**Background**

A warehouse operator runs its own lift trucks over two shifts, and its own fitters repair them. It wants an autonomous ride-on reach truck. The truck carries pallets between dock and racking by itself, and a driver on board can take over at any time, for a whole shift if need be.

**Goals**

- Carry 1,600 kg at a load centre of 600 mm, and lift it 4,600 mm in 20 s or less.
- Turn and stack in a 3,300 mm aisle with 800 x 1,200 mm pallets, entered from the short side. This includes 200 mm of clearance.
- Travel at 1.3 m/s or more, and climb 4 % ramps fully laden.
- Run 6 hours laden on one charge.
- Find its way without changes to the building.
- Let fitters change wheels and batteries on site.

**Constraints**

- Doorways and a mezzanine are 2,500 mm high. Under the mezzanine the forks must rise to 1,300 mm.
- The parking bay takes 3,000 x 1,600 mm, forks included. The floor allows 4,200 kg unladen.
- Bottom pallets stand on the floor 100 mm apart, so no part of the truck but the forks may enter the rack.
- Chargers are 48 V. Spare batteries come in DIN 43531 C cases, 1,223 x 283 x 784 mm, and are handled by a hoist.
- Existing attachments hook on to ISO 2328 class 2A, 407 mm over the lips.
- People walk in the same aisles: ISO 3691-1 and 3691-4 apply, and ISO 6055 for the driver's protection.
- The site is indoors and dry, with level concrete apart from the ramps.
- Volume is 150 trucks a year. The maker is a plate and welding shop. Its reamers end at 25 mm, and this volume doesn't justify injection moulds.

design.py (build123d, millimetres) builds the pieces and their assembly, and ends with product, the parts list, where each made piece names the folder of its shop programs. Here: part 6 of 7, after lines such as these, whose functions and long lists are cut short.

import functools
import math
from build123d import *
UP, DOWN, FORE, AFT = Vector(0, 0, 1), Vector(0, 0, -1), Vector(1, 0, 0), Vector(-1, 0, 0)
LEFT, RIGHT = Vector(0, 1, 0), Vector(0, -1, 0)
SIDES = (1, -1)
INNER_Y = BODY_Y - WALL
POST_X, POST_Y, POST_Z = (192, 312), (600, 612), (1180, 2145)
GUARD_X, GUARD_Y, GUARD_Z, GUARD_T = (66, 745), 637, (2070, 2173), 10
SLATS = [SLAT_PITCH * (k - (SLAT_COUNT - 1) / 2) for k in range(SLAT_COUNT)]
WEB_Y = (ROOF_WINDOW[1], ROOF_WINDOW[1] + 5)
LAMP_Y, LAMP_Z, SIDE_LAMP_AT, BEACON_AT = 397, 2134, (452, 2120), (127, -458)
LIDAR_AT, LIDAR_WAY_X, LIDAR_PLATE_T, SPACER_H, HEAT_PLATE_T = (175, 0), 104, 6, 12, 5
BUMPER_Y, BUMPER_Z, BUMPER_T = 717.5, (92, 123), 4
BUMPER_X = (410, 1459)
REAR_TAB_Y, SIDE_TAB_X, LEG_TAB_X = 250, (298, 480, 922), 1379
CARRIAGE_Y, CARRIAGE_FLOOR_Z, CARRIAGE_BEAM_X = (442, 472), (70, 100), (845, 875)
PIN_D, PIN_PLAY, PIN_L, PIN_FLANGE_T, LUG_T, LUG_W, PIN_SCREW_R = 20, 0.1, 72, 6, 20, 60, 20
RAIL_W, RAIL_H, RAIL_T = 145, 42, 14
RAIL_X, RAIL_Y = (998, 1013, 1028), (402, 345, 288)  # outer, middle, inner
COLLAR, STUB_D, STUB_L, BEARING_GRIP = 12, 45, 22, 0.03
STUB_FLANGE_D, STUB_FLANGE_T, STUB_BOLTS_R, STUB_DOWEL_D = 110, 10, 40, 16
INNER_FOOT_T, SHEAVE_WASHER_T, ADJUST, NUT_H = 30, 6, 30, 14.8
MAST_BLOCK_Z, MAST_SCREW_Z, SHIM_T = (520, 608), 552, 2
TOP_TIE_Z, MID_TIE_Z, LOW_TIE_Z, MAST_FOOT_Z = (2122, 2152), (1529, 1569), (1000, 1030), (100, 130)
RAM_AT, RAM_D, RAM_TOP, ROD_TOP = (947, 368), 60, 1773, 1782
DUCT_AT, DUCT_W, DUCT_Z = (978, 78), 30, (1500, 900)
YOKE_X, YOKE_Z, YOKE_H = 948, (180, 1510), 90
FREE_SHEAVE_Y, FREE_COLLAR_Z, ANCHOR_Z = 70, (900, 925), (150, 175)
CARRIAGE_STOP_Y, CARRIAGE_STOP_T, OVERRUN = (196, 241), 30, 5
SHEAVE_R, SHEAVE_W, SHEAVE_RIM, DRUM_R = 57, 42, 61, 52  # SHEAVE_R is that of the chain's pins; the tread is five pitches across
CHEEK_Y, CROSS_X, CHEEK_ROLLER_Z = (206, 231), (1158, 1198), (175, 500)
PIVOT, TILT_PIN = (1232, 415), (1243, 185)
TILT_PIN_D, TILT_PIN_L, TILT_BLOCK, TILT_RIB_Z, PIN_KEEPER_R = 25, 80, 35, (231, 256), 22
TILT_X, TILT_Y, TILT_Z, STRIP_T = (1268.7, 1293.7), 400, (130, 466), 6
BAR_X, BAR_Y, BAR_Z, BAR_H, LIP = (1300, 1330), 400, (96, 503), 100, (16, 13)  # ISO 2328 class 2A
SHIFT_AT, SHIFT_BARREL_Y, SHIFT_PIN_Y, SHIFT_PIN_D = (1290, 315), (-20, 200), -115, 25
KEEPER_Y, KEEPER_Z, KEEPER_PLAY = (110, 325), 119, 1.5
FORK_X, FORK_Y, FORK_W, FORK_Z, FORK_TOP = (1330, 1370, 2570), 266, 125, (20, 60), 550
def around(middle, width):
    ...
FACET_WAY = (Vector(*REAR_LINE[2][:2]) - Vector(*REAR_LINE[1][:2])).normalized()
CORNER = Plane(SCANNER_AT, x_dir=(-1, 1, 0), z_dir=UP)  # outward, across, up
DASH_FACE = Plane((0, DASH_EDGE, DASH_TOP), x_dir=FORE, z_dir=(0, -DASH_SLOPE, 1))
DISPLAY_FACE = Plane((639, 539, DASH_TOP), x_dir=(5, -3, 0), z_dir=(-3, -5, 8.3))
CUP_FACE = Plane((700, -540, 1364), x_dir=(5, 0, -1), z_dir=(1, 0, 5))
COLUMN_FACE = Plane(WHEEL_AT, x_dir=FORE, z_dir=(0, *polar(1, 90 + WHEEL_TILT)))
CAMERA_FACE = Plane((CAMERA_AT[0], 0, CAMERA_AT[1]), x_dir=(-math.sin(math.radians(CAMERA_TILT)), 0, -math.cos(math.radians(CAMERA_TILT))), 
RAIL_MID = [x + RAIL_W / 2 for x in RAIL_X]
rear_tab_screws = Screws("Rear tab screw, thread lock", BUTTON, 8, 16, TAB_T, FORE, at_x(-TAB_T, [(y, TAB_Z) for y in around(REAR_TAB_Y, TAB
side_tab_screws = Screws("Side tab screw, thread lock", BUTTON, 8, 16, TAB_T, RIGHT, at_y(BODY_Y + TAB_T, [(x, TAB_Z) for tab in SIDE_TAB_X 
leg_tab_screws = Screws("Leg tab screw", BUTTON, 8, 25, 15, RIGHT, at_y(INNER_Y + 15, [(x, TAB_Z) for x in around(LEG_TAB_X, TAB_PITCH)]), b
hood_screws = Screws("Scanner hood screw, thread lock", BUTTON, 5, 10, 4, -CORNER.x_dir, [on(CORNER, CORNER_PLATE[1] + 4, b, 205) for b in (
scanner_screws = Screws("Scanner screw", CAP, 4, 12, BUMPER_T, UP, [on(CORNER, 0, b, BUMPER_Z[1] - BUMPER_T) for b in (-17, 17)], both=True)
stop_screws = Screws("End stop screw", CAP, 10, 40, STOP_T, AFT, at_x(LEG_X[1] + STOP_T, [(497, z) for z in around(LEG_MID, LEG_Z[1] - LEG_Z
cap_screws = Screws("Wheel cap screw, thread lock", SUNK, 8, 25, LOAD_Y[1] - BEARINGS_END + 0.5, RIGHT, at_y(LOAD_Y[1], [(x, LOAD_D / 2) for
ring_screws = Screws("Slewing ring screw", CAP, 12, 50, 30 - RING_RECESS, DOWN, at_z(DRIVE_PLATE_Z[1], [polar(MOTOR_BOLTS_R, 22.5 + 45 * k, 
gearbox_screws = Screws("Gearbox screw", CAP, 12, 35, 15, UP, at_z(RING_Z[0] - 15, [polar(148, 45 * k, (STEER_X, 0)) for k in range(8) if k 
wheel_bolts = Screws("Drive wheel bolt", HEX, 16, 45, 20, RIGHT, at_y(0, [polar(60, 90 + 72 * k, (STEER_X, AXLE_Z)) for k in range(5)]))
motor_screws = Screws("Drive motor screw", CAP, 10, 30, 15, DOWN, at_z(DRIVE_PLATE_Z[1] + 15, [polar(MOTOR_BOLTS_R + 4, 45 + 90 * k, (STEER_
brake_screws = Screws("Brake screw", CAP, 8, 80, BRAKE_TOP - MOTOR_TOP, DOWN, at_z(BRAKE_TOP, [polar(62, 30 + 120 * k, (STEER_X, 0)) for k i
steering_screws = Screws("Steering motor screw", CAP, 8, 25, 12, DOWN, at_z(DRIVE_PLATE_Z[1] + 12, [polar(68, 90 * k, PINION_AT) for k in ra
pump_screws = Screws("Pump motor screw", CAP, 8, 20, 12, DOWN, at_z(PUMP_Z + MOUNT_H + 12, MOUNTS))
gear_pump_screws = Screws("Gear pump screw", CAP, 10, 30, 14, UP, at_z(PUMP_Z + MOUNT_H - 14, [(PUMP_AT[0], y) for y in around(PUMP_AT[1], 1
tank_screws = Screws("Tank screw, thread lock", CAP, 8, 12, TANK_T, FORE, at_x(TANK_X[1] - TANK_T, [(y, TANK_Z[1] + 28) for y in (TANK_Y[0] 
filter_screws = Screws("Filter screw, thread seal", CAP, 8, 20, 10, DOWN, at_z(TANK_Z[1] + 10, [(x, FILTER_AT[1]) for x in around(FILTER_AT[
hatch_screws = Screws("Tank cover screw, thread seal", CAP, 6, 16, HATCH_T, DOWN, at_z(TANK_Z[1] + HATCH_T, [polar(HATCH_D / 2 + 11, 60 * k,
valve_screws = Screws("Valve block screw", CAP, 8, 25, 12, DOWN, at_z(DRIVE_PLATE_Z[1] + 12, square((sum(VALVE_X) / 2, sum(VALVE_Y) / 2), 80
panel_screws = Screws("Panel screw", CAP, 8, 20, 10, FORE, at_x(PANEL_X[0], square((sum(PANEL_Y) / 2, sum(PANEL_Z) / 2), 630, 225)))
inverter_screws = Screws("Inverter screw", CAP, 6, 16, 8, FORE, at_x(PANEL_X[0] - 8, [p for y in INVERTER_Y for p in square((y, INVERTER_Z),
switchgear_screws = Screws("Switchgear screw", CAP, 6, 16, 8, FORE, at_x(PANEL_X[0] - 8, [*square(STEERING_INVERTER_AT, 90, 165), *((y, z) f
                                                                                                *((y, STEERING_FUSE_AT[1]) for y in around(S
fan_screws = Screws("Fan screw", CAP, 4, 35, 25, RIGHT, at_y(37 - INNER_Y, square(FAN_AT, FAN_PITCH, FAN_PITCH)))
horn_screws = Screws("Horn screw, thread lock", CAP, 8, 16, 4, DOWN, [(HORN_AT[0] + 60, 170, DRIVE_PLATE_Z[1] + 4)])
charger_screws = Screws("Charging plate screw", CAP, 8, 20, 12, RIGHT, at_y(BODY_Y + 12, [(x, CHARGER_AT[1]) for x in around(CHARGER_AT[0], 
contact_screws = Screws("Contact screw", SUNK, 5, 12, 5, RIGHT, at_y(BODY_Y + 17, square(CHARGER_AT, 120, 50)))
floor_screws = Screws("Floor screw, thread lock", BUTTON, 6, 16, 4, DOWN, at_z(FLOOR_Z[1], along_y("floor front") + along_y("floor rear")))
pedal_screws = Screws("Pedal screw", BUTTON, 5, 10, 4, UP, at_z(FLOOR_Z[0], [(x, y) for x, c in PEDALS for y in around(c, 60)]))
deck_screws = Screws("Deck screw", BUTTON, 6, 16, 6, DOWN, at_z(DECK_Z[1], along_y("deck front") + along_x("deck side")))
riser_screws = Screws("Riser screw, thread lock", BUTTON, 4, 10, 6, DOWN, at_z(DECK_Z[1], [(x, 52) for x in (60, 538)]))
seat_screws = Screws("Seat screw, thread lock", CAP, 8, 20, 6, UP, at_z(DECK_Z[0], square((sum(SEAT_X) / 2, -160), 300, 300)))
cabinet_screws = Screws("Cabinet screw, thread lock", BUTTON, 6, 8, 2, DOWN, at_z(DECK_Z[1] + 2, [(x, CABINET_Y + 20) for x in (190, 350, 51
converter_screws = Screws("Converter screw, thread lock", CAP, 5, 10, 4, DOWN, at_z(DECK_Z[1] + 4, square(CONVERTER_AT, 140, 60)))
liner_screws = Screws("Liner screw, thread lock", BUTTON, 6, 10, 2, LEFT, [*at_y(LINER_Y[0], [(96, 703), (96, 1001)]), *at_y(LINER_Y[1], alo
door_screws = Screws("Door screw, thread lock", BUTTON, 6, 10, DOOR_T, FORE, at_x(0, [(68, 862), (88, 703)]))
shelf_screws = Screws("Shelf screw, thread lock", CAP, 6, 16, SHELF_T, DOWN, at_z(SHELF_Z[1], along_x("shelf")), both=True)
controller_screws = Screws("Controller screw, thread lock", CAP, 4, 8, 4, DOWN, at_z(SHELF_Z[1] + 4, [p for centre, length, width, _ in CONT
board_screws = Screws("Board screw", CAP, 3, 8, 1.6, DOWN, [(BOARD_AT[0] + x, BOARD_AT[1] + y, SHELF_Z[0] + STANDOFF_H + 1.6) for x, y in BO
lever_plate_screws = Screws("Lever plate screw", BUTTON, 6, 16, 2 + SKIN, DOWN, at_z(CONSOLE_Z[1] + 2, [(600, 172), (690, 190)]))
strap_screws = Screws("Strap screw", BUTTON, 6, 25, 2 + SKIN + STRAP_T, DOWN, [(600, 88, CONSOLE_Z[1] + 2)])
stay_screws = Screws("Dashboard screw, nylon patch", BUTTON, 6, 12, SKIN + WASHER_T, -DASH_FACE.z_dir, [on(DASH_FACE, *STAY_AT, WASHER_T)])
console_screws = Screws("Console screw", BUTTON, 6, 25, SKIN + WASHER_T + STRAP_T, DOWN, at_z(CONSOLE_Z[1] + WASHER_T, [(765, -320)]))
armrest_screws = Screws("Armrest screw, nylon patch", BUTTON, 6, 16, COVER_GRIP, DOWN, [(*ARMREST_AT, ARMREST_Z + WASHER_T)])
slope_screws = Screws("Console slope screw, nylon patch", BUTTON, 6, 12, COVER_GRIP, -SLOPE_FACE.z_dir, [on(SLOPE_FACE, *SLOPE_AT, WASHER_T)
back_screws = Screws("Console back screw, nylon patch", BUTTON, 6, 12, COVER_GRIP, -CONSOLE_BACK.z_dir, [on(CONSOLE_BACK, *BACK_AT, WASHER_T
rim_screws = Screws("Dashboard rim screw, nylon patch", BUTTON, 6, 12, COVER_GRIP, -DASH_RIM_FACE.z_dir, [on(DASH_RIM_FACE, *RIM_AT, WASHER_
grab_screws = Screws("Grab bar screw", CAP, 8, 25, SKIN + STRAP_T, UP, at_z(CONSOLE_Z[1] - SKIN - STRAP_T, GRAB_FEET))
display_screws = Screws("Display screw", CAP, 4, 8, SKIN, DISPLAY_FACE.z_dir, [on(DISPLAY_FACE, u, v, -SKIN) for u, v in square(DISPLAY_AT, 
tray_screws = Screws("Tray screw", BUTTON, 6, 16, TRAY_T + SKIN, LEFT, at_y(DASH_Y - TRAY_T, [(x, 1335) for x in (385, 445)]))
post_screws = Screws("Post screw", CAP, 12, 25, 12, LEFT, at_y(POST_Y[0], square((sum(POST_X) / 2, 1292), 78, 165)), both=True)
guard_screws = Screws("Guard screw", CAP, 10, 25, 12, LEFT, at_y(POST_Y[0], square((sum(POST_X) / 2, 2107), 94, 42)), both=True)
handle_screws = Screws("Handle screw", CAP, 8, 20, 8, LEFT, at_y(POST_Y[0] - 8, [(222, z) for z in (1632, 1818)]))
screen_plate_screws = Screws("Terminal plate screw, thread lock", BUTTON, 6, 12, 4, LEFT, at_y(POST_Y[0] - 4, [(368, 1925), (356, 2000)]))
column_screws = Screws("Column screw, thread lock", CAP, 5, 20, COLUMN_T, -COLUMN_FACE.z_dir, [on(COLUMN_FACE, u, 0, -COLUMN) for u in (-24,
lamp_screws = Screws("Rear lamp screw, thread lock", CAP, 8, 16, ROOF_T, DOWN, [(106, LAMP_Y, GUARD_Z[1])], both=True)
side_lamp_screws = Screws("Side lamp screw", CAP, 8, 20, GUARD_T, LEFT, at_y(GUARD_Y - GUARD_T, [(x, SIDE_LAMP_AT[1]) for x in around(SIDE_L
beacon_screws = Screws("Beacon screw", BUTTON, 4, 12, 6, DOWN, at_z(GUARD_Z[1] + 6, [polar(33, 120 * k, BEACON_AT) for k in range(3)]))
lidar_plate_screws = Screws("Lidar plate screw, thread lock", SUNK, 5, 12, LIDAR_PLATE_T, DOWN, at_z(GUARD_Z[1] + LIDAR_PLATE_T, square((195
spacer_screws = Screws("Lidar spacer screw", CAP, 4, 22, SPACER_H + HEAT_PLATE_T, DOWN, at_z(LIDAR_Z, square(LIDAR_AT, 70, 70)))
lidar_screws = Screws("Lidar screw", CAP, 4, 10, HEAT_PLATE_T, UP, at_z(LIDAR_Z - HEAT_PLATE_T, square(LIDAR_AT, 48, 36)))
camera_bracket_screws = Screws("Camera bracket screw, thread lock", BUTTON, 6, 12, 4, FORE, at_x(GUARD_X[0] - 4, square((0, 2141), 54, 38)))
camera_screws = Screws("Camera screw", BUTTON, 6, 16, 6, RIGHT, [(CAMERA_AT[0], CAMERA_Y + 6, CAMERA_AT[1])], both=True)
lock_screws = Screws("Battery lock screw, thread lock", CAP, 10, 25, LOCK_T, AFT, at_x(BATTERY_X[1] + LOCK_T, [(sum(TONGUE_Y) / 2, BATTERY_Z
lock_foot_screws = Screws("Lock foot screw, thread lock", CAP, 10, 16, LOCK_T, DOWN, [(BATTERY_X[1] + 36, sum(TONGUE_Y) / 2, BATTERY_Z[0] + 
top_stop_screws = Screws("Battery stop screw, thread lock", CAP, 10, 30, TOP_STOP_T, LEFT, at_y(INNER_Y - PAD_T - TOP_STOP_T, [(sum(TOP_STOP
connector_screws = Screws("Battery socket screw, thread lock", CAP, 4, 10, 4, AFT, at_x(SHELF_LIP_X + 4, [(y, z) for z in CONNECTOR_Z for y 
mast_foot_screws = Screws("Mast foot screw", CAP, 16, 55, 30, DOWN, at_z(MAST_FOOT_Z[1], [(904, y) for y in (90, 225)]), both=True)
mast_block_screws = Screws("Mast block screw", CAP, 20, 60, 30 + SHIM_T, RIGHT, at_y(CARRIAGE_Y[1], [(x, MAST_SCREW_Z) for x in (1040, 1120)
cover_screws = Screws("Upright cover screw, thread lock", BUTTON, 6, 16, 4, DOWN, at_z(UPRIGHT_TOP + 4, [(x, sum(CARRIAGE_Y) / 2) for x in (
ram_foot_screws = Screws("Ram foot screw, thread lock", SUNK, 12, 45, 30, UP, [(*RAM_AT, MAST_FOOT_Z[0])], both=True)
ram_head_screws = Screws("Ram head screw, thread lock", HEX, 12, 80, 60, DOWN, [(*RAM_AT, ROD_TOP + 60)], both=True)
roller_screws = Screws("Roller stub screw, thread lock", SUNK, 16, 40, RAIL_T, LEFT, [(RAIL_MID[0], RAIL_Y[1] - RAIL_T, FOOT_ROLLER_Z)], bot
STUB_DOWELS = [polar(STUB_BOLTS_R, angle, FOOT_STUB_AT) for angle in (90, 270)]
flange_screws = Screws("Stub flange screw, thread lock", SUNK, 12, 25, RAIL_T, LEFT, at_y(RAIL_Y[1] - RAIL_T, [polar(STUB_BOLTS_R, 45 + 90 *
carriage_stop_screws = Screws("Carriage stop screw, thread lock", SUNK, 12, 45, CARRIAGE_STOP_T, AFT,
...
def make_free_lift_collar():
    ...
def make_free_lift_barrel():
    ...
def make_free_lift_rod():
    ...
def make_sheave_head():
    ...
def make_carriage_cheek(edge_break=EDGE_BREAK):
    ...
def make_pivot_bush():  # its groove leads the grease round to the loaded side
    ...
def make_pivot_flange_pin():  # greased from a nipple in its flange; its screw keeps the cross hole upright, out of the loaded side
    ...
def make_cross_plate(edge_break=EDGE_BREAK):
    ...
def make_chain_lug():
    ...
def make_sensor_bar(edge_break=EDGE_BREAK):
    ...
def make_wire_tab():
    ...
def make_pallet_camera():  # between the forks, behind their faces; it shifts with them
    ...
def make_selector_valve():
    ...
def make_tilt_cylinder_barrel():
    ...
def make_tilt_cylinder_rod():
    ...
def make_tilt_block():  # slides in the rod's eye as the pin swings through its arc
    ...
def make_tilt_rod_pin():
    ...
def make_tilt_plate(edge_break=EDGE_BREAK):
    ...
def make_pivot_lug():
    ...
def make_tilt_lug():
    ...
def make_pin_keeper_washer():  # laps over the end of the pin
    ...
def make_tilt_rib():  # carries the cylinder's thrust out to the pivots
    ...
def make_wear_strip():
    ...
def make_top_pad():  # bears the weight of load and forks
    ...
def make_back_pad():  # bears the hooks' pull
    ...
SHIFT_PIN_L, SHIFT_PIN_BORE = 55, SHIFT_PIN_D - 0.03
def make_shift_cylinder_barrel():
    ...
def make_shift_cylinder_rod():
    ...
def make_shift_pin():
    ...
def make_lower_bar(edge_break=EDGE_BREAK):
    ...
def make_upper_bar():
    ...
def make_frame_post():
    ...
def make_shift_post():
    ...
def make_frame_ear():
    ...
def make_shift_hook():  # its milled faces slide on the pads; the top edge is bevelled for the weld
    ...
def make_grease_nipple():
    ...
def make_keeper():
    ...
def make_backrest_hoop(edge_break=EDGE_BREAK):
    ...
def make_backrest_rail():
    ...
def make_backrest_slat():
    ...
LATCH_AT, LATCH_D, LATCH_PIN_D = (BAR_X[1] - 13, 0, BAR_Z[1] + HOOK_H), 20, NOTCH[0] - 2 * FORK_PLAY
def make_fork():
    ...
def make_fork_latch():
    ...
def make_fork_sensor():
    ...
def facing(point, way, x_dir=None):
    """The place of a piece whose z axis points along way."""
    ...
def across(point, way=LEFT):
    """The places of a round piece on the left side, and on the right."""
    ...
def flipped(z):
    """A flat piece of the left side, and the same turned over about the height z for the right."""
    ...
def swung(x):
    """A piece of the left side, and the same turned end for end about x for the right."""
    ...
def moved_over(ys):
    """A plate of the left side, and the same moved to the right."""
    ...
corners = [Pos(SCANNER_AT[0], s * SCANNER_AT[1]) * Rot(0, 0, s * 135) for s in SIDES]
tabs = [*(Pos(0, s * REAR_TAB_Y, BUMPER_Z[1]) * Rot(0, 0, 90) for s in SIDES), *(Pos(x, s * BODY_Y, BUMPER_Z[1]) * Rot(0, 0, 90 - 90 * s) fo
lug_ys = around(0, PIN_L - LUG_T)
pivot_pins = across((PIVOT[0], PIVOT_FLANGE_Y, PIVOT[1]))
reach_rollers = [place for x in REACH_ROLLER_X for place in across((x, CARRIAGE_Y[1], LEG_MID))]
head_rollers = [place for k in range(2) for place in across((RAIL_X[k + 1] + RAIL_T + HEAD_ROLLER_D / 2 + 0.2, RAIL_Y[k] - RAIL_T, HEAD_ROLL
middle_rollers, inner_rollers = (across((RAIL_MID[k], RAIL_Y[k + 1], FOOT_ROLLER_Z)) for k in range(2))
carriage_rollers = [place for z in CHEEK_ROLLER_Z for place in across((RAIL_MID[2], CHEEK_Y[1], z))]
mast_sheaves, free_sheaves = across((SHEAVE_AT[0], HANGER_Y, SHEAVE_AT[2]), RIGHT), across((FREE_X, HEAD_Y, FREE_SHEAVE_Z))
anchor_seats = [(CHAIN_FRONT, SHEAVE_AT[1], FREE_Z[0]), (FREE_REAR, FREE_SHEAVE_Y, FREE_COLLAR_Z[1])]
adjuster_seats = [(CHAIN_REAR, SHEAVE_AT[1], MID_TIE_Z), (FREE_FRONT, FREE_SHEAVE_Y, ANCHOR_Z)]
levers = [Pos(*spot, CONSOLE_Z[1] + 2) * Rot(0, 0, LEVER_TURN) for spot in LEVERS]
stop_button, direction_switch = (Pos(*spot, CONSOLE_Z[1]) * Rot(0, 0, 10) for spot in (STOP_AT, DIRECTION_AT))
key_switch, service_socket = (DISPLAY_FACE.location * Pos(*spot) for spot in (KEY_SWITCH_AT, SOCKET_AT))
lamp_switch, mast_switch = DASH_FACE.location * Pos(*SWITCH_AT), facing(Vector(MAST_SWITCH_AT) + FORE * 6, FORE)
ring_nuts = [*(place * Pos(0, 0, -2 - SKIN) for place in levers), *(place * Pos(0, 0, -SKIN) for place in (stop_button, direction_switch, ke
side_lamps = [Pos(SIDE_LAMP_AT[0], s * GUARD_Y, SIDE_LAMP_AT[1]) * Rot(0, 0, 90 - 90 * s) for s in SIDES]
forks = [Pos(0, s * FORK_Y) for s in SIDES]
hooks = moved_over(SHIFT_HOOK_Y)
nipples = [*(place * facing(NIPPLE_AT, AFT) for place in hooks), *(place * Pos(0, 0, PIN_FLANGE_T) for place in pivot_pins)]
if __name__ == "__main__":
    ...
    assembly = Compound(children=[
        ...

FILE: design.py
        Pos() * make_display(),  # Display-1
        *[place * make_hydraulic_lever() for place in levers],  # Hydraulic lever
        stop_button * make_emergency_stop_button(),  # Emergency stop button-1
        direction_switch * make_direction_switch(),  # Direction switch-1
        key_switch * make_key_switch(),  # Key switch-1
        service_socket * make_service_socket(),  # Service socket-1
        lamp_switch * make_lamp_switch(),  # Lamp switch-1
        *[place * make_ring_nut() for place in ring_nuts],  # Ring nut
        Pos() * make_left_post(),  # Left post-1
        Pos() * make_right_post(),  # Right post-1
        Pos() * make_grab_handle(),  # Grab handle-1
        Pos() * make_terminal_plate(),  # Terminal plate-1
        Pos() * make_guard_band(),  # Guard band-1
        Pos() * make_guard_front(),  # Guard front-1
        Pos() * make_guard_roof(),  # Guard roof-1
        Pos() * make_guard_rib(),  # Guard rib-1
        *[place * make_guard_web() for place in moved_over(WEB_Y)],  # Guard web
        *[Pos(0, y) * make_guard_slat() for y in SLATS],  # Guard slat
        *[Pos(0, 0, 2107) * place * make_guard_brace() for place in flipped(0)],  # Guard brace
        *[place * make_guard_pad() for place in moved_over((POST_Y[1], GUARD_Y - GUARD_T))],  # Guard pad
        *[place * make_rear_lamp() for place in moved_over((LAMP_Y, LAMP_Y))],  # Rear lamp
        *[place * make_side_lamp() for place in side_lamps],  # Side lamp
        *[place * make_side_lamp_lens() for place in side_lamps],  # Side lamp lens
        Pos() * make_beacon_base(),  # Beacon base-1
        Pos() * make_beacon_lens(),  # Beacon lens-1
        Pos() * make_lidar_plate(),  # Lidar plate-1
        *[Pos(seat.X, seat.Y, GUARD_Z[1] + LIDAR_PLATE_T) * make_lidar_spacer() for seat, _ in spacer_screws.seats],  # Lidar spacer
        Pos() * make_lidar_heat_plate(),  # Lidar heat plate-1
        Pos() * make_roof_lidar(),  # Roof lidar-1
        Pos() * make_camera_bracket(),  # Camera bracket-1
        Pos() * make_camera_shield(),  # Camera shield-1
        Pos() * make_obstacle_camera(),  # Obstacle camera-1
        Pos() * make_rear_bumper_plate(),  # Rear bumper plate-1
        Pos() * make_rear_bumper_lip(),  # Rear bumper lip-1
        *[place * make_side_bumper() for place in swung((sum(BUMPER_X) + 1) / 2)],  # Side bumper
        *[place * make_bumper_tab() for place in tabs],  # Bumper tab
        *[Pos(LEG_TAB_X, s * INNER_Y, BUMPER_Z[1]) * Rot(0, 0, 90 - 90 * s) * make_leg_tab() for s in SIDES],  # Leg tab
        *[place * Pos(0, 0, BUMPER_Z[1]) * make_scanner_fence() for place in corners],  # Scanner fence
        *[place * Pos(0, 0, BUMPER_Z[1]) * make_corner_scanner_base() for place in corners],  # Corner scanner base
        *[place * Pos(0, 0, BUMPER_Z[1]) * make_corner_scanner_window() for place in corners],  # Corner scanner window
        *[place * make_scanner_hood() for place in corners],  # Scanner hood
        *[place * make_scanner_hood_back() for place in corners],  # Scanner hood back
        Pos() * make_reach_cylinder_barrel(),  # Reach cylinder barrel-1
        Pos() * make_reach_cylinder_rod(),  # Reach cylinder rod-1
        Pos() * make_carriage_floor(),  # Carriage floor-1
        Pos() * make_left_upright(),  # Left upright-1
        Pos() * make_right_upright(),  # Right upright-1
        Pos() * make_carriage_beam(),  # Carriage beam-1
        Pos() * make_draw_arm(),  # Draw arm-1
        Pos() * make_hose_bracket(),  # Hose bracket-1
        Pos() * make_left_upright_cover(),  # Left upright cover-1
        Pos() * make_right_upright_cover(),  # Right upright cover-1
        Pos(*REACH_ENCODER_AT, CARRIAGE_FLOOR_Z[1]) * make_draw_wire_encoder(),  # Draw-wire encoder-1
        facing(LIFT_ENCODER_AT, FORE, DOWN) * make_draw_wire_encoder(),  # Draw-wire encoder-2
        *[place * make_roller_stub() for place in reach_rollers + head_rollers + inner_rollers + carriage_rollers],  # Roller stub
        *[place * make_sheave_stub() for place in mast_sheaves + free_sheaves],  # Sheave stub
        *[place * Pos(0, 0, COLLAR + SHEAVE_W) * make_sheave_washer() for place in mast_sheaves + free_sheaves],  # Sheave washer
        *[place * make_bolted_stub() for place in middle_rollers],  # Bolted stub
        *[place * make_stub_dowel() for x, z in STUB_DOWELS for place in across((x, RAIL_Y[1] + STUB_FLANGE_T, z), RIGHT)],  # Stub dowel
        *[place * make_reach_roller() for place in reach_rollers],  # Reach roller
        *[place * make_head_roller() for place in head_rollers],  # Head roller
        *[place * make_mast_roller() for place in middle_rollers + inner_rollers + carriage_rollers],  # Mast roller
        *[place * make_outer_rail() for place in swung(RAIL_MID[0])],  # Outer rail
        Pos() * make_mast_foot(),  # Mast foot-1
        Pos() * make_lift_manifold(),  # Lift manifold-1
        Pos() * make_low_tie(),  # Low tie-1
        Pos() * make_middle_tie(),  # Middle tie-1
        Pos() * make_top_tie(),  # Top tie-1
        *[Pos(0, 0, z[0]) * place * make_tie_cheek() for z in (MID_TIE_Z, TOP_TIE_Z) for place in swung(sum(CHEEK_X) / 2)],  # Tie cheek
        Pos() * make_top_tie_skirt(),  # Top tie skirt-1
        Pos() * make_left_tie_skirt(),  # Left tie skirt-1
        Pos() * make_right_tie_skirt(),  # Right tie skirt-1
        *[Pos(0, s * 304) * make_tie_post() for s in SIDES],  # Tie post

        *[place * make_mast_block() for place in moved_over((RAIL_Y[0], CARRIAGE_Y[0] - SHIM_T))],  # Mast block
        *[place * make_mast_shim() for place in moved_over((CARRIAGE_Y[0] - SHIM_T, CARRIAGE_Y[0]))],  # Mast shim
        Pos() * make_switch_bracket(),  # Switch bracket-1
        mast_switch * make_mast_switch(),  # Mast switch-1
        Pos() * make_mast_screen(),  # Mast screen-1
        *[place * make_lift_cylinder_barrel() for place in swung(RAM_AT[0])],  # Lift cylinder barrel
        *[place * make_lift_cylinder_rod() for place in swung(RAM_AT[0])],  # Lift cylinder rod
        Pos() * make_left_middle_rail(),  # Left middle rail-1
        Pos() * make_right_middle_rail(),  # Right middle rail-1
        *[place * make_middle_rail_lip() for place in swung(RAIL_X[1] + RAIL_T / 2)],  # Middle rail lip
        Pos() * make_crown(),  # Crown-1
        *[Pos(0, 0, z) * make_yoke() for z in YOKE_Z],  # Yoke
        Pos() * make_switch_flag(),  # Switch flag-1
        *[place * make_ram_arm() for place in moved_over(ARM_Y)],  # Ram arm
        *[place * make_ram_bracket() for place in flipped(ROD_TOP + 30)],  # Ram bracket
        *[place * make_sheave_hanger() for place in moved_over((HANGER_Y, ARM_Y[0]))],  # Sheave hanger
        mast_sheaves[0] * make_mast_hose_sheave(),  # Mast hose sheave-1
        *[place * make_chain_sheave() for place in (mast_sheaves[1], free_sheaves[0])],  # Chain sheave
        Pos(0, DUCT_AT[1]) * make_short_duct(),  # Short duct-1
        Pos(0, -DUCT_AT[1]) * make_long_duct(),  # Long duct-1
        *[Pos(x, s * y, z) * make_chain_anchor() for x, y, z in anchor_seats for s in SIDES],  # Chain anchor
        *[Pos(x, s * y, zs[1] + ADJUST) * make_chain_adjuster() for x, y, zs in adjuster_seats for s in SIDES],  # Chain adjuster
        *[Pos(x, s * y, z) * make_chain_nut() for x, y, zs in adjuster_seats for z in (zs[1], zs[0] - NUT_H) for s in SIDES],  # Chain nut
        *[place * make_inner_rail() for place in swung(RAIL_MID[2])],  # Inner rail
        *[place * make_inner_rail_lip() for place in swung(RAIL_X[2] + RAIL_T / 2)],  # Inner rail lip
        Pos() * make_inner_tie(),  # Inner tie-1
        Pos() * make_low_clamp_tie(),  # Low clamp tie-1
        Pos() * make_high_clamp_tie(),  # High clamp tie-1
        Pos() * make_stop_tie(),  # Stop tie-1
        *[place * make_carriage_stop() for place in moved_over(CARRIAGE_STOP_Y)],  # Carriage stop
        Pos() * make_inner_foot(),  # Inner foot-1
        Pos() * make_free_lift_collar(),  # Free lift collar-1
        Pos() * make_free_lift_barrel(),  # Free lift barrel-1
        Pos() * make_free_lift_rod(),  # Free lift rod-1
        Pos() * make_sheave_head(),  # Sheave head-1
        free_sheaves[1] * make_free_lift_hose_sheave(),  # Free lift hose sheave-1
        *[place * make_carriage_cheek() for place in moved_over(CHEEK_Y)],  # Carriage cheek
        *[place * make_pivot_bush() for place in across((PIVOT[0], sum(CHEEK_Y) / 2, PIVOT[1]))],  # Pivot bush
        *[place * make_pivot_flange_pin() for place in pivot_pins],  # Pivot flange pin
        Pos() * make_cross_plate(),  # Cross plate-1
        *[Pos(0, s * FREE_SHEAVE_Y) * make_chain_lug() for s in SIDES],  # Chain lug
        Pos() * make_sensor_bar(),  # Sensor bar-1
        Pos() * make_wire_tab(),  # Wire tab-1
        Pos() * make_pallet_camera(),  # Pallet camera-1
        Pos() * make_selector_valve(),  # Selector valve-1
        Pos() * make_tilt_cylinder_barrel(),  # Tilt cylinder barrel-1
        Pos() * make_tilt_cylinder_rod(),  # Tilt cylinder rod-1
        Pos(TILT_PIN[0], 0, TILT_PIN[1]) * make_tilt_block(),  # Tilt block-1
        facing((TILT_PIN[0], -TILT_PIN_L / 2, TILT_PIN[1]), LEFT) * make_tilt_rod_pin(),  # Tilt rod pin-1
        Pos() * make_tilt_plate(),  # Tilt plate-1
        *[facing((PIVOT[0], s * sum(CHEEK_Y) / 2 + y, PIVOT[1]), LEFT, FORE) * make_pivot_lug() for s in SIDES for y in lug_ys],  # Pivot lug
        *[Pos(0, y) * make_tilt_lug() for y in around(0, TILT_PIN_L - LUG_T)],  # Tilt lug
        *[facing(seat, -way) * make_pin_keeper_washer() for seat, way in pin_keeper_screws.seats],  # Pin keeper washer
        Pos() * make_tilt_rib(),  # Tilt rib-1
        *[place * make_wear_strip() for place in flipped(sum(TILT_Z) / 2)],  # Wear strip
        Pos() * make_top_pad(),  # Top pad-1
        Pos() * make_back_pad(),  # Back pad-1
        Pos() * make_shift_cylinder_barrel(),  # Shift cylinder barrel-1
        Pos() * make_shift_cylinder_rod(),  # Shift cylinder rod-1
        Pos() * make_upper_bar(),  # Upper bar-1
        Pos() * make_lower_bar(),  # Lower bar-1
        *[place * make_frame_post() for place in swung(sum(BAR_X) / 2)],  # Frame post
        Pos() * make_shift_post(),  # Shift post-1
        facing((BAR_X[1] - SHIFT_PIN_L, SHIFT_PIN_Y, SHIFT_AT[1]), FORE) * make_shift_pin(),  # Shift pin-1
        *[place * make_frame_ear() for place in swung(sum(BAR_X) / 2)],  # Frame ear
        *[place * make_shift_hook() for place in hooks],  # Shift hook
        *[place * make_grease_nipple() for place in nipples],  # Grease nipple
        *[Pos(0, s * y) * make_keeper() for y in KEEPER_Y for s in SIDES],  # Keeper
        Pos() * make_backrest_hoop(),  # Backrest hoop-1
        Pos() * make_backrest_rail(),  # Backrest rail-1
        *[Pos(0, 192 * k) * make_backrest_slat() for k in range(-2, 3)],  # Backrest slat
        *[place * make_fork() for place in forks],  # Fork
        *[place * Pos(LATCH_AT) * make_fork_latch() for place in forks],  # Fork latch
        *[place * make_fork_sensor() for place in flipped(42)],  # Fork sensor
        *rear_tab_screws.copies(),  # Rear tab screw, thread lock
        *side_tab_screws.copies(),  # Side tab screw, thread lock
        *leg_tab_screws.copies(),  # Leg tab screw
        *hood_screws.copies(),  # Scanner hood screw, thread lock
        *scanner_screws.copies(),  # Scanner screw
        *stop_screws.copies(),  # End stop screw
        *cap_screws.copies(),  # Wheel cap screw, thread lock
        *ring_screws.copies(),  # Slewing ring screw
        *gearbox_screws.copies(),  # Gearbox screw
        *wheel_bolts.copies(),  # Drive wheel bolt
        *motor_screws.copies(),  # Drive motor screw
        *brake_screws.copies(),  # Brake screw
        *steering_screws.copies(),  # Steering motor screw
        *pump_screws.copies(),  # Pump motor screw
        *gear_pump_screws.copies(),  # Gear pump screw
        *tank_screws.copies(),  # Tank screw, thread lock
        *filter_screws.copies(),  # Filter screw, thread seal
        *hatch_screws.copies(),  # Tank cover screw, thread seal
        *valve_screws.copies(),  # Valve block screw
        *panel_screws.copies(),  # Panel screw
        *inverter_screws.copies(),  # Inverter screw
        *switchgear_screws.copies(),  # Switchgear screw
        *fan_screws.copies(),  # Fan screw
        *horn_screws.copies(),  # Horn screw, thread lock
        *charger_screws.copies(),  # Charging plate screw
        *contact_screws.copies(),  # Contact screw
        *floor_screws.copies(),  # Floor screw, thread lock
        *pedal_screws.copies(),  # Pedal screw
        *deck_screws.copies(),  # Deck screw
        *riser_screws.copies(),  # Riser screw, thread lock
        *seat_screws.copies(),  # Seat screw, thread lock
        *cabinet_screws.copies(),  # Cabinet screw, thread lock
        *converter_screws.copies(),  # Converter screw, thread lock
        *liner_screws.copies(),  # Liner screw, thread lock
        *door_screws.copies(),  # Door screw, thread lock
        *shelf_screws.copies(),  # Shelf screw, thread lock
        *controller_screws.copies(),  # Controller screw, thread lock
        *board_screws.copies(),  # Board screw
        *lever_plate_screws.copies(),  # Lever plate screw
        *strap_screws.copies(),  # Strap screw
        *stay_screws.copies(),  # Dashboard screw, nylon patch
        *console_screws.copies(),  # Console screw
        *armrest_screws.copies(),  # Armrest screw, nylon patch
        *slope_screws.copies(),  # Console slope screw, nylon patch
        *back_screws.copies(),  # Console back screw, nylon patch
        *rim_screws.copies(),  # Dashboard rim screw, nylon patch
        *grab_screws.copies(),  # Grab bar screw
        *display_screws.copies(),  # Display screw
        *tray_screws.copies(),  # Tray screw
        *post_screws.copies(),  # Post screw
        *guard_screws.copies(),  # Guard screw
        *handle_screws.copies(),  # Handle screw
        *screen_plate_screws.copies(),  # Terminal plate screw, thread lock
        *column_screws.copies(),  # Column screw, thread lock
        *lamp_screws.copies(),  # Rear lamp screw, thread lock
        *side_lamp_screws.copies(),  # Side lamp screw
        *beacon_screws.copies(),  # Beacon screw
        *lidar_plate_screws.copies(),  # Lidar plate screw, thread lock
        *spacer_screws.copies(),  # Lidar spacer screw
        *lidar_screws.copies(),  # Lidar screw
        *camera_bracket_screws.copies(),  # Camera bracket screw, thread lock
        *camera_screws.copies(),  # Camera screw
        *top_stop_screws.copies(),  # Battery stop screw, thread lock
        *connector_screws.copies(),  # Battery socket screw, thread lock
        *lock_screws.copies(),  # Battery lock screw, thread lock
        *lock_foot_screws.copies(),  # Lock foot screw, thread lock
        *mast_foot_screws.copies(),  # Mast foot screw
        *mast_block_screws.copies(),  # Mast block screw
        *cover_screws.copies(),  # Upright cover screw, thread lock
        *ram_foot_screws.copies(),  # Ram foot screw, thread lock
        *ram_head_screws.copies(),  # Ram head screw, thread lock
        *roller_screws.copies(),  # Roller stub screw, thread lock
        *flange_screws.copies(),  # Stub flange screw, thread lock
        *carriage_stop_screws.copies(),  # Carriage stop screw, thread lock
        *manifold_screws.copies(),  # Manifold screw, thread lock
        *duct_screws.copies(),  # Duct screw
        *screen_screws.copies(),  # Screen screw, thread lock
        *free_foot_screws.copies(),  # Free lift foot screw, thread lock
        *free_head_screws.copies(),  # Free lift head screw, thread lock
        *mast_sheave_screws.copies(),  # Mast sheave screw, thread lock
        *free_sheave_screws.copies(),  # Free lift sheave screw, thread lock
        *tilt_cylinder_screws.copies(),  # Tilt cylinder screw
        *pin_keeper_screws.copies(),  # Pin keeper screw, thread lock
        *strip_screws.copies(),  # Wear strip screw
        *shift_screws.copies(),  # Shift cylinder screw
        *top_pad_screws.copies(),  # Top pad screw
        *back_pad_screws.copies(),  # Back pad screw
        *keeper_screws.copies(),  # Keeper screw, thread lock
        *selector_screws.copies(),  # Selector screw
        *backrest_screws.copies(),  # Backrest bolt, thread lock
        *reach_pin_screws.copies(),  # Reach pin screw, thread lock
        *reach_rod_screws.copies(),  # Reach rod screw, thread lock
        *tray_clamp_screws.copies(),  # Tray clamp screw, thread lock
        *bracket_clamp_screws.copies(),  # Bracket clamp screw, thread lock
        *tie_clamp_screws.copies(),  # Tie clamp screw, thread lock
        *low_clamp_screws.copies(),  # Low clamp screw, thread lock
        *high_clamp_screws.copies(),  # High clamp screw, thread lock
        *tilt_pin_screws.copies(),  # Tilt pin screw, thread lock
        *pallet_camera_screws.copies(),  # Pallet camera screw, thread lock
        *reach_encoder_screws.copies(),  # Reach encoder screw, thread lock
        *lift_encoder_screws.copies(),  # Lift encoder screw, thread lock
        *fork_sensor_screws.copies(),  # Fork sensor screw
        *wheel_screws.copies(),  # Handwheel screw
        *pinion_screws.copies(),  # Pinion screw, thread lock
    ])

    # ------------------------------------------------------------ copies, joins and order

    PLACED, joins = {}, []
    for child in assembly.children:
        PLACED.setdefault(child.label, []).append(child)

    def copies(*pieces):
        """Names of copies: "Cleat" gives all cleats, ("Cleat", 1, 2) the first two; a set of screws gives its screws."""
        names = []
        for piece in pieces:
            name, *numbers = piece if isinstance(piece, tuple) else [getattr(piece, "name", piece)]
            names += [f"{name}-{k}" for k in numbers or range(1, len(PLACED[name]) + 1)]
        return names

    @functools.cache
    def box(copy):
        name, number = copy.rsplit("-", 1)
        return PLACED[name][int(number) - 1].bounding_box(optimal=False)

    def meet(a, b):
        return all(low < high + 0.5 for first, second in ((a, b), (b, a)) for low, high in zip(box(first).min, box(second).max))

    def way_in(way, names):
        """A list of moves from the place outward, or a direction: then the copies come from their own length away."""
        if isinstance(way, list):
            return {"path": [list(move) for move in way]}
        return {"from": list(way), "travel": 20 + max(round(sum(abs(w) * size for w, size in zip(way, box(name).size))) for name in names)}

    def held(steps):
        """The copies that some steps put in."""
        return [name for step in steps for name in (held(step["steps"]) if "group" in step else step["put"]) if name[0] != "@"]

    def put(way, *pieces, **joined):
        """One step. weld=, press=, glue= and the like name the pieces that the first is joined to, where they meet."""
        for kind, others in joined.items():
            joins.extend([a, b, kind] for a in copies(pieces[0]) for b in copies(*others) if meet(a, b))
        return [{"put": copies(*pieces), **way_in(way, copies(*pieces))}]

    def both(way, *pieces, **joined):
        """A step for each side: way holds for the left side, and is mirrored for the right."""
        turn = lambda move, s: Vector(move.X, s * move.Y, move.Z)
        names = put(way, *pieces, **joined)[0]["put"]
        return [{"put": [name for name in names if s * box(name).center().Y > 0], **way_in([turn(move, s) for move in way] if isinstance(way, list) else turn(way, s), names)} for s in SIDES]

    def fasten(*sets, out=0, then=()):
        """Steps for sets of screws. In a tight place, out and then give their whole way."""
        ways = [(screws, way, out or screws.length + 10) for screws in sets for way, _ in screws.by_way()]
        return [{"put": [name for name, (_, w) in zip(copies(screws), screws.seats) if tuple(w) == tuple(way)],
                 **(way_in([-way * travel, *then], []) if then else {"from": list(-way), "travel": travel})} for screws, way, travel in ways]

    def group(name, way, *steps):
        """What is built aside on the bench, and then put in as one."""
        return [{"group": name, "steps": sum(steps, [])}, {"put": [f"@{name}"], **way_in(way, held(sum(steps, [])))}]

    def one_by_one(way, piece, **joined):
        return [step for k in range(len(PLACED[piece])) for step in put(way, (piece, k + 1), **joined)]

    def adjusters(first):
        """A pair of chain adjusters, each with a nut above its plate and one below."""
        pair = [(k, k + first - 1) for k in (first, first + 1)]
        return [*sum((group(f"chain adjuster {k}", UP, put(UP, ("Chain adjuster", k)), put([DOWN * 100], ("Chain nut", nut))) for k, nut in pair), []),
                *put([DOWN * 60], ("Chain nut", *(nut + 2 for _, nut in pair)))]

    LEGS, SIDE_PLATES, UPRIGHTS = ("Left leg channel", "Right leg channel"), ("Left side plate", "Right side plate"), ("Left upright", "Right upright")
    MIDDLE_RAILS, FRAME_POSTS = ("Left middle rail", "Right middle rail"), ("Frame post", "Shift post")
    stubs = lambda first, count: ("Roller stub", *range(first, first + count))
    REACH_STUBS, OUTER_STUBS, MIDDLE_STUBS, INNER_STUBS, CHEEK_STUBS = stubs(1, 4), stubs(5, 2), stubs(7, 2), stubs(9, 2), stubs(11, 4)
    HANGER_STUBS, HEAD_STUBS = ("Sheave stub", 1, 2), ("Sheave stub", 3, 4)

    chassis_steps = [
        put(UP, "Cross beam"),
        put(LEFT, LEGS[0], weld=["Cross beam"]), put(RIGHT, LEGS[1], weld=["Cross beam"]),
        put(DOWN, "Base plate", weld=[*LEGS, "Cross beam"]),
        put(UP, "Wheel box wall", weld=["Base plate", "Cross beam"]),
        put(UP, "Cylinder lug", weld=["Base plate"]),
        put(UP, "Pump leg", weld=["Base plate"]), put(UP, "Pump table", weld=["Pump leg"]),
        put(UP, "Bulkhead", weld=[*LEGS, "Wheel box wall"]),
        put(UP, "Drive plate", weld=["Wheel box wall", "Bulkhead"]),
        put(DOWN, "Leg sole", weld=LEGS),
        both(LEFT, "Stub axle", weld=LEGS),
        put(UP, "Hood cheek", weld=LEGS),
        *(put(UP, f"{side} wheel hood", weld=[*LEGS, "Hood cheek"]) for side in ("Left", "Right")),
        *(put(UP, f"{side} leg cover", weld=[*LEGS, "Leg sole", f"{side} wheel hood"]) for side in ("Left", "Right")),
        put(LEFT, SIDE_PLATES[0], weld=["Base plate", "Bulkhead", "Left leg cover"]), put(RIGHT, SIDE_PLATES[1], weld=["Base plate", "Bulkhead", "Right leg cover"]),
        put(LEFT, "Side disc", weld=SIDE_PLATES),
        put(AFT, "Rear skirt", weld=["Wheel box wall"]),
        put(DOWN, "Tip foot", weld=["Base plate"]),
        put(UP, "Corner plate", weld=SIDE_PLATES), put(UP, "Right corner plate", weld=SIDE_PLATES),
        put(UP, "Step plate", weld=[SIDE_PLATES[0], "Wheel box wall"]),
        put(UP, "Step well", weld=["Step plate"]),
        put(UP, "Liner strip", weld=SIDE_PLATES),
        put(UP, ("Cleat", 1, 3), weld=["Bulkhead"]), put(UP, ("Cleat", 2), weld=["Step well"]), put(UP, ("Cleat", 4, 5), weld=SIDE_PLATES), put(UP, "Shelf cleat", weld=SIDE_PLATES),
        put(UP, "Battery pad", weld=["Bulkhead"]), put(UP, "Console lug", weld=["Bulkhead"]), put(FORE, "Stop pad", weld=SIDE_PLATES),
        put(FORE, "Hose tray", weld=["Cross beam"]),
        put(LEFT, "Fan strip", weld=SIDE_PLATES),
        put(UP, "Post pad", weld=SIDE_PLATES),
        put(UP, "Hinge pin half", weld=SIDE_PLATES),
        both(-CORNER.x_dir, ("Grommet", 1, 2), press=["Corner plate", "Right corner plate"]), put(FORE, ("Grommet", 3), press=["Step well"]),
        put(FORE, ("Reach buffer", 1, 2)),
    ]

    wheel_steps = [
        *(group(name, way,
                put(way, ("Load wheel hub", k)),
                put(way, ("Load tyre", k), press=["Load wheel hub"]),
                put(-way, ("Wheel bearing outer ring", 2 * k), ("Wheel bearing inner ring", 2 * k), press=["Load wheel hub"]),
                put(-way, ("Outer spacer", k), ("Inner spacer", k)),
                put(-way, ("Wheel bearing outer ring", 2 * k - 1), ("Wheel bearing inner ring", 2 * k - 1), press=["Load wheel hub"]),
                put(-way, ("Circlip", k), snap=["Load wheel hub"])) for k, name, way in ((1, "left load wheel", LEFT), (2, "right load wheel", RIGHT))),
        both(LEFT, "Wheel cap"), fasten(cap_screws),
    ]

    drive_steps = [
        group("tank", [AFT * 30, LEFT * 20, UP * 1200], put(UP, "Tank tub"), put(UP, "Tank wall", weld=["Tank tub"]), put(AFT, "Suction boss", weld=["Tank wall"]),
              put(UP, "Tank end", weld=["Tank tub", "Tank wall"]), put(UP, "Tank lid", weld=["Tank tub", "Tank wall", "Tank end"]),
              put(DOWN, "Drain boss", weld=["Tank tub"]), put(DOWN, "Drain plug"), put(UP, "Tank cover"), fasten(hatch_screws)),
        fasten(tank_screws, out=60, then=[UP * 900]), put(UP, "Return filter"), fasten(filter_screws), put(UP, "Breather"),
        put([UP * 20, AFT * 20, UP * 1000], "Valve block"), fasten(valve_screws),
        group("power panel", [AFT * 40, LEFT * 20, UP * 800],
              put(AFT, "Heat plate"), put(AFT, "Inverter"), fasten(inverter_screws), put(AFT, "Steering inverter", "Main contactor", "Main fuse", "Steering fuse"), fasten(switchgear_screws)),
        fasten(panel_screws, out=120, then=[UP * 800]),
        put(LEFT, "Fan"), fasten(fan_screws),
        put(UP, "Pump mount"), group("pump set", UP, put(UP, "Pump motor"), put(DOWN, "Gear pump"), fasten(gear_pump_screws)), fasten(pump_screws),
        group("steering drive", UP, put(UP, "Steering motor", "Steering motor shaft"), put(DOWN, "Steering pinion"), put(DOWN, "Pinion washer"), fasten(pinion_screws)),
        fasten(steering_screws),
        group("drive unit", DOWN,
              put(UP, "Gearbox housing", "Gearbox input", "Gearbox bevel shaft", "Gearbox output"),
              put(UP, "Slewing ring gear", "Slewing ring inner"), fasten(gearbox_screws),
              group("drive wheel", LEFT, put(LEFT, "Drive wheel rim"), put(LEFT, "Drive tyre", press=["Drive wheel rim"])), fasten(wheel_bolts)),
        fasten(ring_screws),
        put(UP, "Drive motor stator", "Drive motor rotor"), fasten(motor_screws),
        put(UP, "Brake disc", "Drive brake"), fasten(brake_screws), put([UP * 60], "Brake hub clip", snap=["Drive motor rotor"]),
        put(UP, "Horn"), fasten(horn_screws),
        put(LEFT, "Charging plate"), fasten(charger_screws), put(LEFT, "Charging contact"), fasten(contact_screws),
        put(LEFT, ("Hose clamp", 1)), fasten(tray_clamp_screws),
        put(UP, "Ballast rod"), one_by_one([UP * 1200], "Ballast plate"), put(UP, "Ballast nut"),
    ]

    battery_steps = [
        group("battery on its cradle", [FORE * 400, UP * 1200],
              put(UP, "Battery cradle"), put(DOWN, "Cradle bar", weld=["Battery cradle"]), both(LEFT, "Cradle roller", rests=LEGS),
              put(UP, "Battery"), put(UP, "Battery lock"), fasten(lock_foot_screws, lock_screws)),
        put(UP, "Drop pin", rests=["Battery cradle"]), put(FORE, "Battery stop"), fasten(top_stop_screws), put(FORE, "Battery plug", press=["Battery socket"]),
    ]

    fork_carriage_steps = [
        put(UP, "Cross plate"),
        both(LEFT, "Carriage cheek", weld=["Cross plate"]),
        put(AFT, "Chain lug", weld=["Cross plate"]),
        put(UP, "Sensor bar", weld=["Carriage cheek"]),
        put(FORE, "Wire tab", weld=["Sensor bar"]),
        both(LEFT, CHEEK_STUBS, weld=["Carriage cheek"]),
        both(LEFT, ("Mast roller", 5, 6, 7, 8), press=[CHEEK_STUBS]),
        both(LEFT, "Pivot bush", press=["Carriage cheek"]),
        adjusters(3),
        put(AFT, "Selector valve"), fasten(selector_screws),
        put(FORE, "Tilt cylinder barrel", "Tilt cylinder rod"), fasten(tilt_cylinder_screws), put(LEFT, "Tilt block"),
        group("side shifter", FORE,
              put(UP, "Tilt plate"),
              put(AFT, "Pivot lug", weld=["Tilt plate"]), put(AFT, "Tilt lug", weld=["Tilt plate"]), put(AFT, "Tilt rib", weld=["Tilt plate"]),
              put(FORE, "Wear strip"), put(UP, "Top pad"), put(AFT, "Back pad"), fasten(strip_screws, top_pad_screws, back_pad_screws),
              put(FORE, "Shift cylinder barrel", "Shift cylinder rod"), fasten(shift_screws),
              group("fork frame", [UP * 24, FORE * 120],
                    put(UP, "Lower bar"), *(put(UP, post, weld=["Lower bar"]) for post in FRAME_POSTS), put(UP, "Upper bar", weld=FRAME_POSTS),
                    both(LEFT, "Frame ear", weld=["Upper bar"]), put(AFT, "Shift hook", weld=["Upper bar"]), put(AFT, ("Grease nipple", 1, 2))),
              put(DOWN, "Keeper"), fasten(keeper_screws), put(FORE, "Shift pin", press=["Shift post"])),
        both(LEFT, "Pivot flange pin"), fasten(tilt_pin_screws), both(LEFT, ("Grease nipple", 3, 4)),
        put(LEFT, "Tilt rod pin", press=["Tilt lug"]), both(LEFT, "Pin keeper washer"), fasten(pin_keeper_screws),
    ]

    inner_stage_steps = [
        put(UP, "Inner foot"),
        both(LEFT, "Inner rail", weld=["Inner foot"]),
        both(LEFT, "Inner rail lip", weld=["Inner rail"]),
        put(AFT, "Inner tie", weld=["Inner rail", "Inner foot"]),
        *(put(AFT, tie, weld=["Inner rail"]) for tie in ("Low clamp tie", "High clamp tie", "Stop tie")),
        put(AFT, "Free lift collar", weld=["Inner rail", "High clamp tie"]),
        put(AFT, ("Hose clamp", 4)), put(FORE, ("Hose clamp", 5)), fasten(low_clamp_screws, high_clamp_screws),
        both(LEFT, INNER_STUBS, weld=["Inner rail"]),
        both(LEFT, ("Mast roller", 3, 4), press=[INNER_STUBS]),
        put(UP, "Chain anchor"),
        group("fork carriage", UP, *fork_carriage_steps),
        put(UP, "Free lift barrel", "Free lift rod"), fasten(free_foot_screws),
        group("sheave head", UP, put(UP, "Sheave head"), both(LEFT, HEAD_STUBS, weld=["Sheave head"]),
              put(LEFT, ("Chain sheave", 2), press=[HEAD_STUBS]), put(RIGHT, "Free lift hose sheave", press=[HEAD_STUBS]), both(LEFT, ("Sheave washer", 3, 4)), fasten(free_sheave_screws)),
        fasten(free_head_screws),
        put(FORE, "Carriage stop"), fasten(carriage_stop_screws),
    ]

    middle_stage_steps = [
        put(UP, "Crown"),
        *(put(FORE, rail, weld=["Crown"]) for rail in MIDDLE_RAILS),
        both(LEFT, "Middle rail lip", weld=MIDDLE_RAILS),
        put(AFT, "Ram arm", weld=["Crown", *MIDDLE_RAILS]),
        put(AFT, "Yoke", weld=MIDDLE_RAILS), put(AFT, "Switch flag", weld=["Yoke"]),
        put(AFT, "Ram bracket", weld=["Ram arm", *MIDDLE_RAILS]),
        put(AFT, "Sheave hanger", weld=["Crown", "Ram arm"]),
        both(RIGHT, HANGER_STUBS, weld=["Sheave hanger"]), put(RIGHT, "Mast hose sheave", press=[HANGER_STUBS]), put(LEFT, ("Chain sheave", 1), press=[HANGER_STUBS]),
        both([RIGHT * 110], ("Sheave washer", 1, 2)), fasten(mast_sheave_screws, out=120),
        both(RIGHT, MIDDLE_STUBS, weld=MIDDLE_RAILS), both(RIGHT, ("Head roller", 3, 4), press=[MIDDLE_STUBS]),
        put(FORE, "Short duct", "Long duct"), fasten(duct_screws),
    ]

    mast_steps = [
        put(UP, "Mast foot"),
        put(FORE, "Outer rail", weld=["Mast foot"]),
        put(AFT, "Low tie", weld=["Outer rail"]), put(AFT, "Middle tie", weld=["Outer rail"]), put(AFT, "Top tie", weld=["Outer rail"]),
        both(LEFT, "Tie cheek", weld=["Outer rail", "Middle tie", "Top tie"]),
        put(AFT, "Tie post", weld=["Middle tie", "Top tie"]),
        put(AFT, "Top tie skirt", weld=["Top tie", "Tie cheek"]),
        put(AFT, "Left tie skirt", weld=["Middle tie", "Tie cheek"]), put(AFT, "Right tie skirt", weld=["Middle tie", "Tie cheek"]),
        both(LEFT, "Mast block", weld=["Outer rail"]),
        put(AFT, "Switch bracket", weld=["Middle tie"]),
        both(RIGHT, OUTER_STUBS, weld=["Outer rail"]), both(RIGHT, ("Head roller", 1, 2), press=[OUTER_STUBS]),
        put(FORE, "Mast switch"), put(AFT, ("Ring nut", 10)),
        adjusters(1), put(FORE, ("Hose clamp", 3)), fasten(tie_clamp_screws), put(UP, "Lift manifold"), fasten(manifold_screws),
        put(UP, "Lift cylinder barrel", "Lift cylinder rod"), fasten(ram_foot_screws),
        group("middle stage", UP, *middle_stage_steps), fasten(ram_head_screws),
        *(group(name, DOWN, put(way, ("Bolted stub", k)), put(way, ("Mast roller", k), press=["Bolted stub"])) for k, name, way in ((1, "left foot roller", LEFT), (2, "right foot roller", RIGHT))),
        fasten(roller_screws), both(RIGHT, "Stub dowel", press=[*MIDDLE_RAILS, "Bolted stub"]), fasten(flange_screws),
        group("inner stage", DOWN, *inner_stage_steps),
        put(AFT, "Mast screen"), fasten(screen_screws),
    ]

    carriage_steps = [
        put(UP, "Carriage floor"),
        put(UP, "Carriage beam", weld=["Carriage floor"]),
        put(UP, UPRIGHTS[0], weld=["Carriage floor", "Carriage beam"]), put(UP, UPRIGHTS[1], weld=["Carriage floor", "Carriage beam"]),
        put(LEFT, "Draw arm", weld=UPRIGHTS), put(AFT, "Hose bracket", weld=["Carriage beam"]), put(RIGHT, ("Hose clamp", 2)), fasten(bracket_clamp_screws),
        both(LEFT, REACH_STUBS, weld=UPRIGHTS), both(LEFT, "Reach roller", press=[REACH_STUBS]),
        put(UP, ("Draw-wire encoder", 1)), fasten(reach_encoder_screws),
        put(FORE, ("Draw-wire encoder", 2)), fasten(lift_encoder_screws),
        put(AFT, "Reach cylinder barrel", "Reach cylinder rod"), fasten(reach_rod_screws),
    ]

    reach_steps = [
        group("reach carriage", [FORE * 1800], *carriage_steps),
        put([RIGHT * 100, DOWN * 200], "Flange pin"), fasten(reach_pin_screws, out=60, then=[DOWN * 200]),
        *(group(name, FORE, put(FORE, ("End stop", k)), put(AFT, ("Reach buffer", 2 + k))) for k, name in ((1, "left end stop"), (2, "right end stop"))),
        fasten(stop_screws),
    ]

    lifting_steps = [
        group("mast", UP, *mast_steps), fasten(mast_foot_screws, out=620, then=[FORE * 700]), put(UP, "Mast shim"), fasten(mast_block_screws),
        both([LEFT * 20, UP * 120, LEFT * 10, FORE * 500], "Left upright cover", "Right upright cover"), fasten(cover_screws),
        *(group(name, [way * FORK_Y, UP * LIP[1], FORE * 600], put(UP, ("Fork", k)),
                put(way, ("Fork sensor", k)), put(way, (fork_sensor_screws.name, 2 * k - 1, 2 * k))) for k, name, way in ((1, "left fork", RIGHT), (2, "right fork", LEFT))),
        put(UP, "Fork latch"), put(FORE, "Pallet camera"), fasten(pallet_camera_screws),
        group("backrest", UP, put(UP, "Backrest hoop"), put(FORE, "Backrest rail", weld=["Backrest hoop"]), put(FORE, "Backrest slat", weld=["Backrest hoop", "Backrest rail"])),
        fasten(backrest_screws),
    ]

    cab_steps = [
        group("footwell", [UP * 540, RIGHT * 40, AFT * 12, UP * 460], put(UP, "Floor plate"), put(UP, "Riser", weld=["Floor plate"]), put(AFT, "Door jamb", weld=["Riser"]), put(UP, "Floor mat", glue=["Floor plate"]),
              put(DOWN, ("Grommet", 4, 5, 6), press=["Floor plate"]), put(UP, "Presence pedal", "Drive pedal"), fasten(pedal_screws)),
        fasten(floor_screws), put(UP, "Step mat", glue=["Step plate"]),
        put(UP, "Liner"), fasten(liner_screws),
        put(UP, "Right post"),
        group("left post", UP, put(UP, "Left post"), put(RIGHT, "Dashboard post", weld=["Left post"]), put(RIGHT, "Column bracket", weld=["Left post"]), put(RIGHT, "Dashboard stay", weld=["Left post"]),
              put(RIGHT, "Dashboard lug", weld=["Left post"]),
              put(-COLUMN_FACE.z_dir, "Handwheel sensor", "Handwheel shaft"), fasten(column_screws),
              put(RIGHT, "Grab handle"), fasten(handle_screws), put(RIGHT, "Terminal plate"), fasten(screen_plate_screws)),
        fasten(post_screws, out=100, then=[FORE * 120, UP * 1000]),
        group("seat deck", UP, put(UP, "Seat deck"), put(DOWN, ("Grommet", 7), press=["Seat deck"]), put(UP, "Deck edge trim", glue=["Seat deck"]),
              put(UP, "Seat frame", "Seat cushion", "Seat back"), fasten(seat_screws), put(UP, "Converter"), fasten(converter_screws)),
        fasten(deck_screws, riser_screws), put(AFT, "Bulkhead edge trim", press=["Bulkhead"]),
        group("cabinet", UP, put(UP, "Cabinet"), put(AFT, "Cabinet end", weld=["Cabinet"])), fasten(cabinet_screws),
        group("door", [UP * 32, Vector(-FACET_WAY.X, FACET_WAY.Y, 0) * 36, AFT * 200], put(UP, "Rear door"), put(FORE, "Hinge socket half", weld=["Rear door"])), fasten(door_screws),
        group("dashboard", [COLUMN_FACE.z_dir * 75, RIGHT * 300, UP * 1000], put(UP, "Dashboard"), put(DASH_FACE.z_dir, "Lamp switch"), put(-DASH_FACE.z_dir, ("Ring nut", 9))),
        group("document tray", UP, put(UP, "Document tray"), put(UP, "Tall divider", weld=["Document tray"]), put(UP, "Short divider", weld=["Document tray"])), fasten(tray_screws, out=150, then=[UP * 400]),
        put(DASH_FACE.z_dir, "Dashboard washer"), fasten(stay_screws, rim_screws), put(COLUMN_FACE.z_dir, "Handwheel"), fasten(wheel_screws),
        group("control shelf", UP, put(UP, "Shelf"), put(UP, "Console post", weld=["Shelf"]), put(UP, "Strap post", weld=["Shelf"]), put(UP, "Armrest post", weld=["Shelf"]), put(UP, "Console stay", weld=["Shelf"]),
              put(UP, "Standoff", press=["Shelf"]), put(UP, "Valve driver board"), fasten(board_screws),
              put(UP, "Navigation controller", "Safety controller", "Network switch"), fasten(controller_screws), put(FORE, "Battery socket"), fasten(connector_screws)),
        fasten(shelf_screws),
        group("console", UP,
              put(UP, "Console"), put(UP, "Lever plate"), put(UP, "Hydraulic lever"), put(UP, "Emergency stop button", "Direction switch"), put(DOWN, ("Ring nut", *range(1, 7))),
              put(DISPLAY_FACE.z_dir, "Key switch", "Service socket", "Display"), put([-DISPLAY_FACE.z_dir * 20, DOWN * 200], ("Ring nut", 7, 8)), fasten(display_screws),
              put(UP, "Grab bar"), put(DOWN, "Grab strap"), fasten(grab_screws), put(CUP_FACE.z_dir, "Cup holder", glue=["Console"])),
        put(UP, ("Console washer", 1, 2, 3)), put(AFT, ("Console washer", 4)), fasten(lever_plate_screws, strap_screws, console_screws, armrest_screws, slope_screws, back_screws),
        group("guard", UP,
              put(UP, "Guard band"), put(FORE, "Guard front", weld=["Guard band"]), put(UP, "Guard pad", weld=["Guard band"]), put(UP, "Guard roof", weld=["Guard band"]),
              put(DOWN, "Guard rib", weld=["Guard roof"]), put(DOWN, "Guard web", weld=["Guard roof", "Guard rib"]),
              put(DOWN, "Guard slat", weld=["Guard roof", "Guard front"]), put(DOWN, "Guard brace", weld=["Guard roof", "Guard slat"]),
              put(DOWN, ("Grommet", 8), press=["Guard roof"]), put(FORE, ("Grommet", 12), press=["Guard band"]),
              put([FORE * 30, DOWN * 120], "Rear lamp"), fasten(lamp_screws), both(LEFT, "Side lamp", "Side lamp lens"), fasten(side_lamp_screws),
              put(UP, "Beacon base", "Beacon lens"), fasten(beacon_screws),
              put(UP, "Lidar plate"), fasten(lidar_plate_screws), put(DOWN, ("Grommet", 9), press=["Lidar plate"]), put(UP, "Lidar spacer"),
              group("lidar", UP, put(UP, "Lidar heat plate"), put(UP, "Roof lidar"), fasten(lidar_screws)), fasten(spacer_screws),
              put(AFT, "Camera bracket"), fasten(camera_bracket_screws),
              group("camera", AFT, put(UP, "Camera shield"), put(CAMERA_FACE.x_dir, "Obstacle camera")), fasten(camera_screws)),
        fasten(guard_screws, out=31, then=[DOWN * 68, FORE * 500]),
    ]

    bumper_steps = [
        *(group(name, way, put(UP, ("Scanner hood back", k)), put(UP, ("Scanner hood", k), weld=["Scanner hood back"]), put(way, ("Grommet", 9 + k), press=["Scanner hood back"]))
          for k, name, way in ((1, "left scanner hood", CORNER.x_dir), (2, "right scanner hood", Vector(-1, -1, 0).normalized()))),
        fasten(hood_screws),
        group("rear bumper", AFT,
              put(UP, "Rear bumper plate"), put(DOWN, "Rear bumper lip", weld=["Rear bumper plate"]), put(UP, ("Bumper tab", 1, 2, 3, 4), weld=["Rear bumper plate"]),
              put(UP, "Scanner fence", weld=["Rear bumper plate"]), put(UP, "Corner scanner base", "Corner scanner window"), fasten(scanner_screws)),
        *(group(name, way, put(UP, ("Side bumper", k)), put(UP, ("Bumper tab", 4 + k, 6 + k), weld=["Side bumper"]), put(UP, ("Leg tab", k), weld=["Side bumper"]))
          for k, name, way in ((1, "left bumper", LEFT), (2, "right bumper", RIGHT))),
        fasten(rear_tab_screws, side_tab_screws, leg_tab_screws),
    ]

    # ------------------------------------------------------------ bodies and joints

    fork_frame = copies("Upper bar", "Lower bar", *FRAME_POSTS, "Frame ear", "Shift hook", ("Grease nipple", 1, 2), "Keeper", keeper_screws, "Shift pin", "Fork", "Fork latch", "Fork sensor",
                        fork_sensor_screws, "Pallet camera", pallet_camera_screws, "Backrest hoop", "Backrest rail", "Backrest slat", backrest_screws)
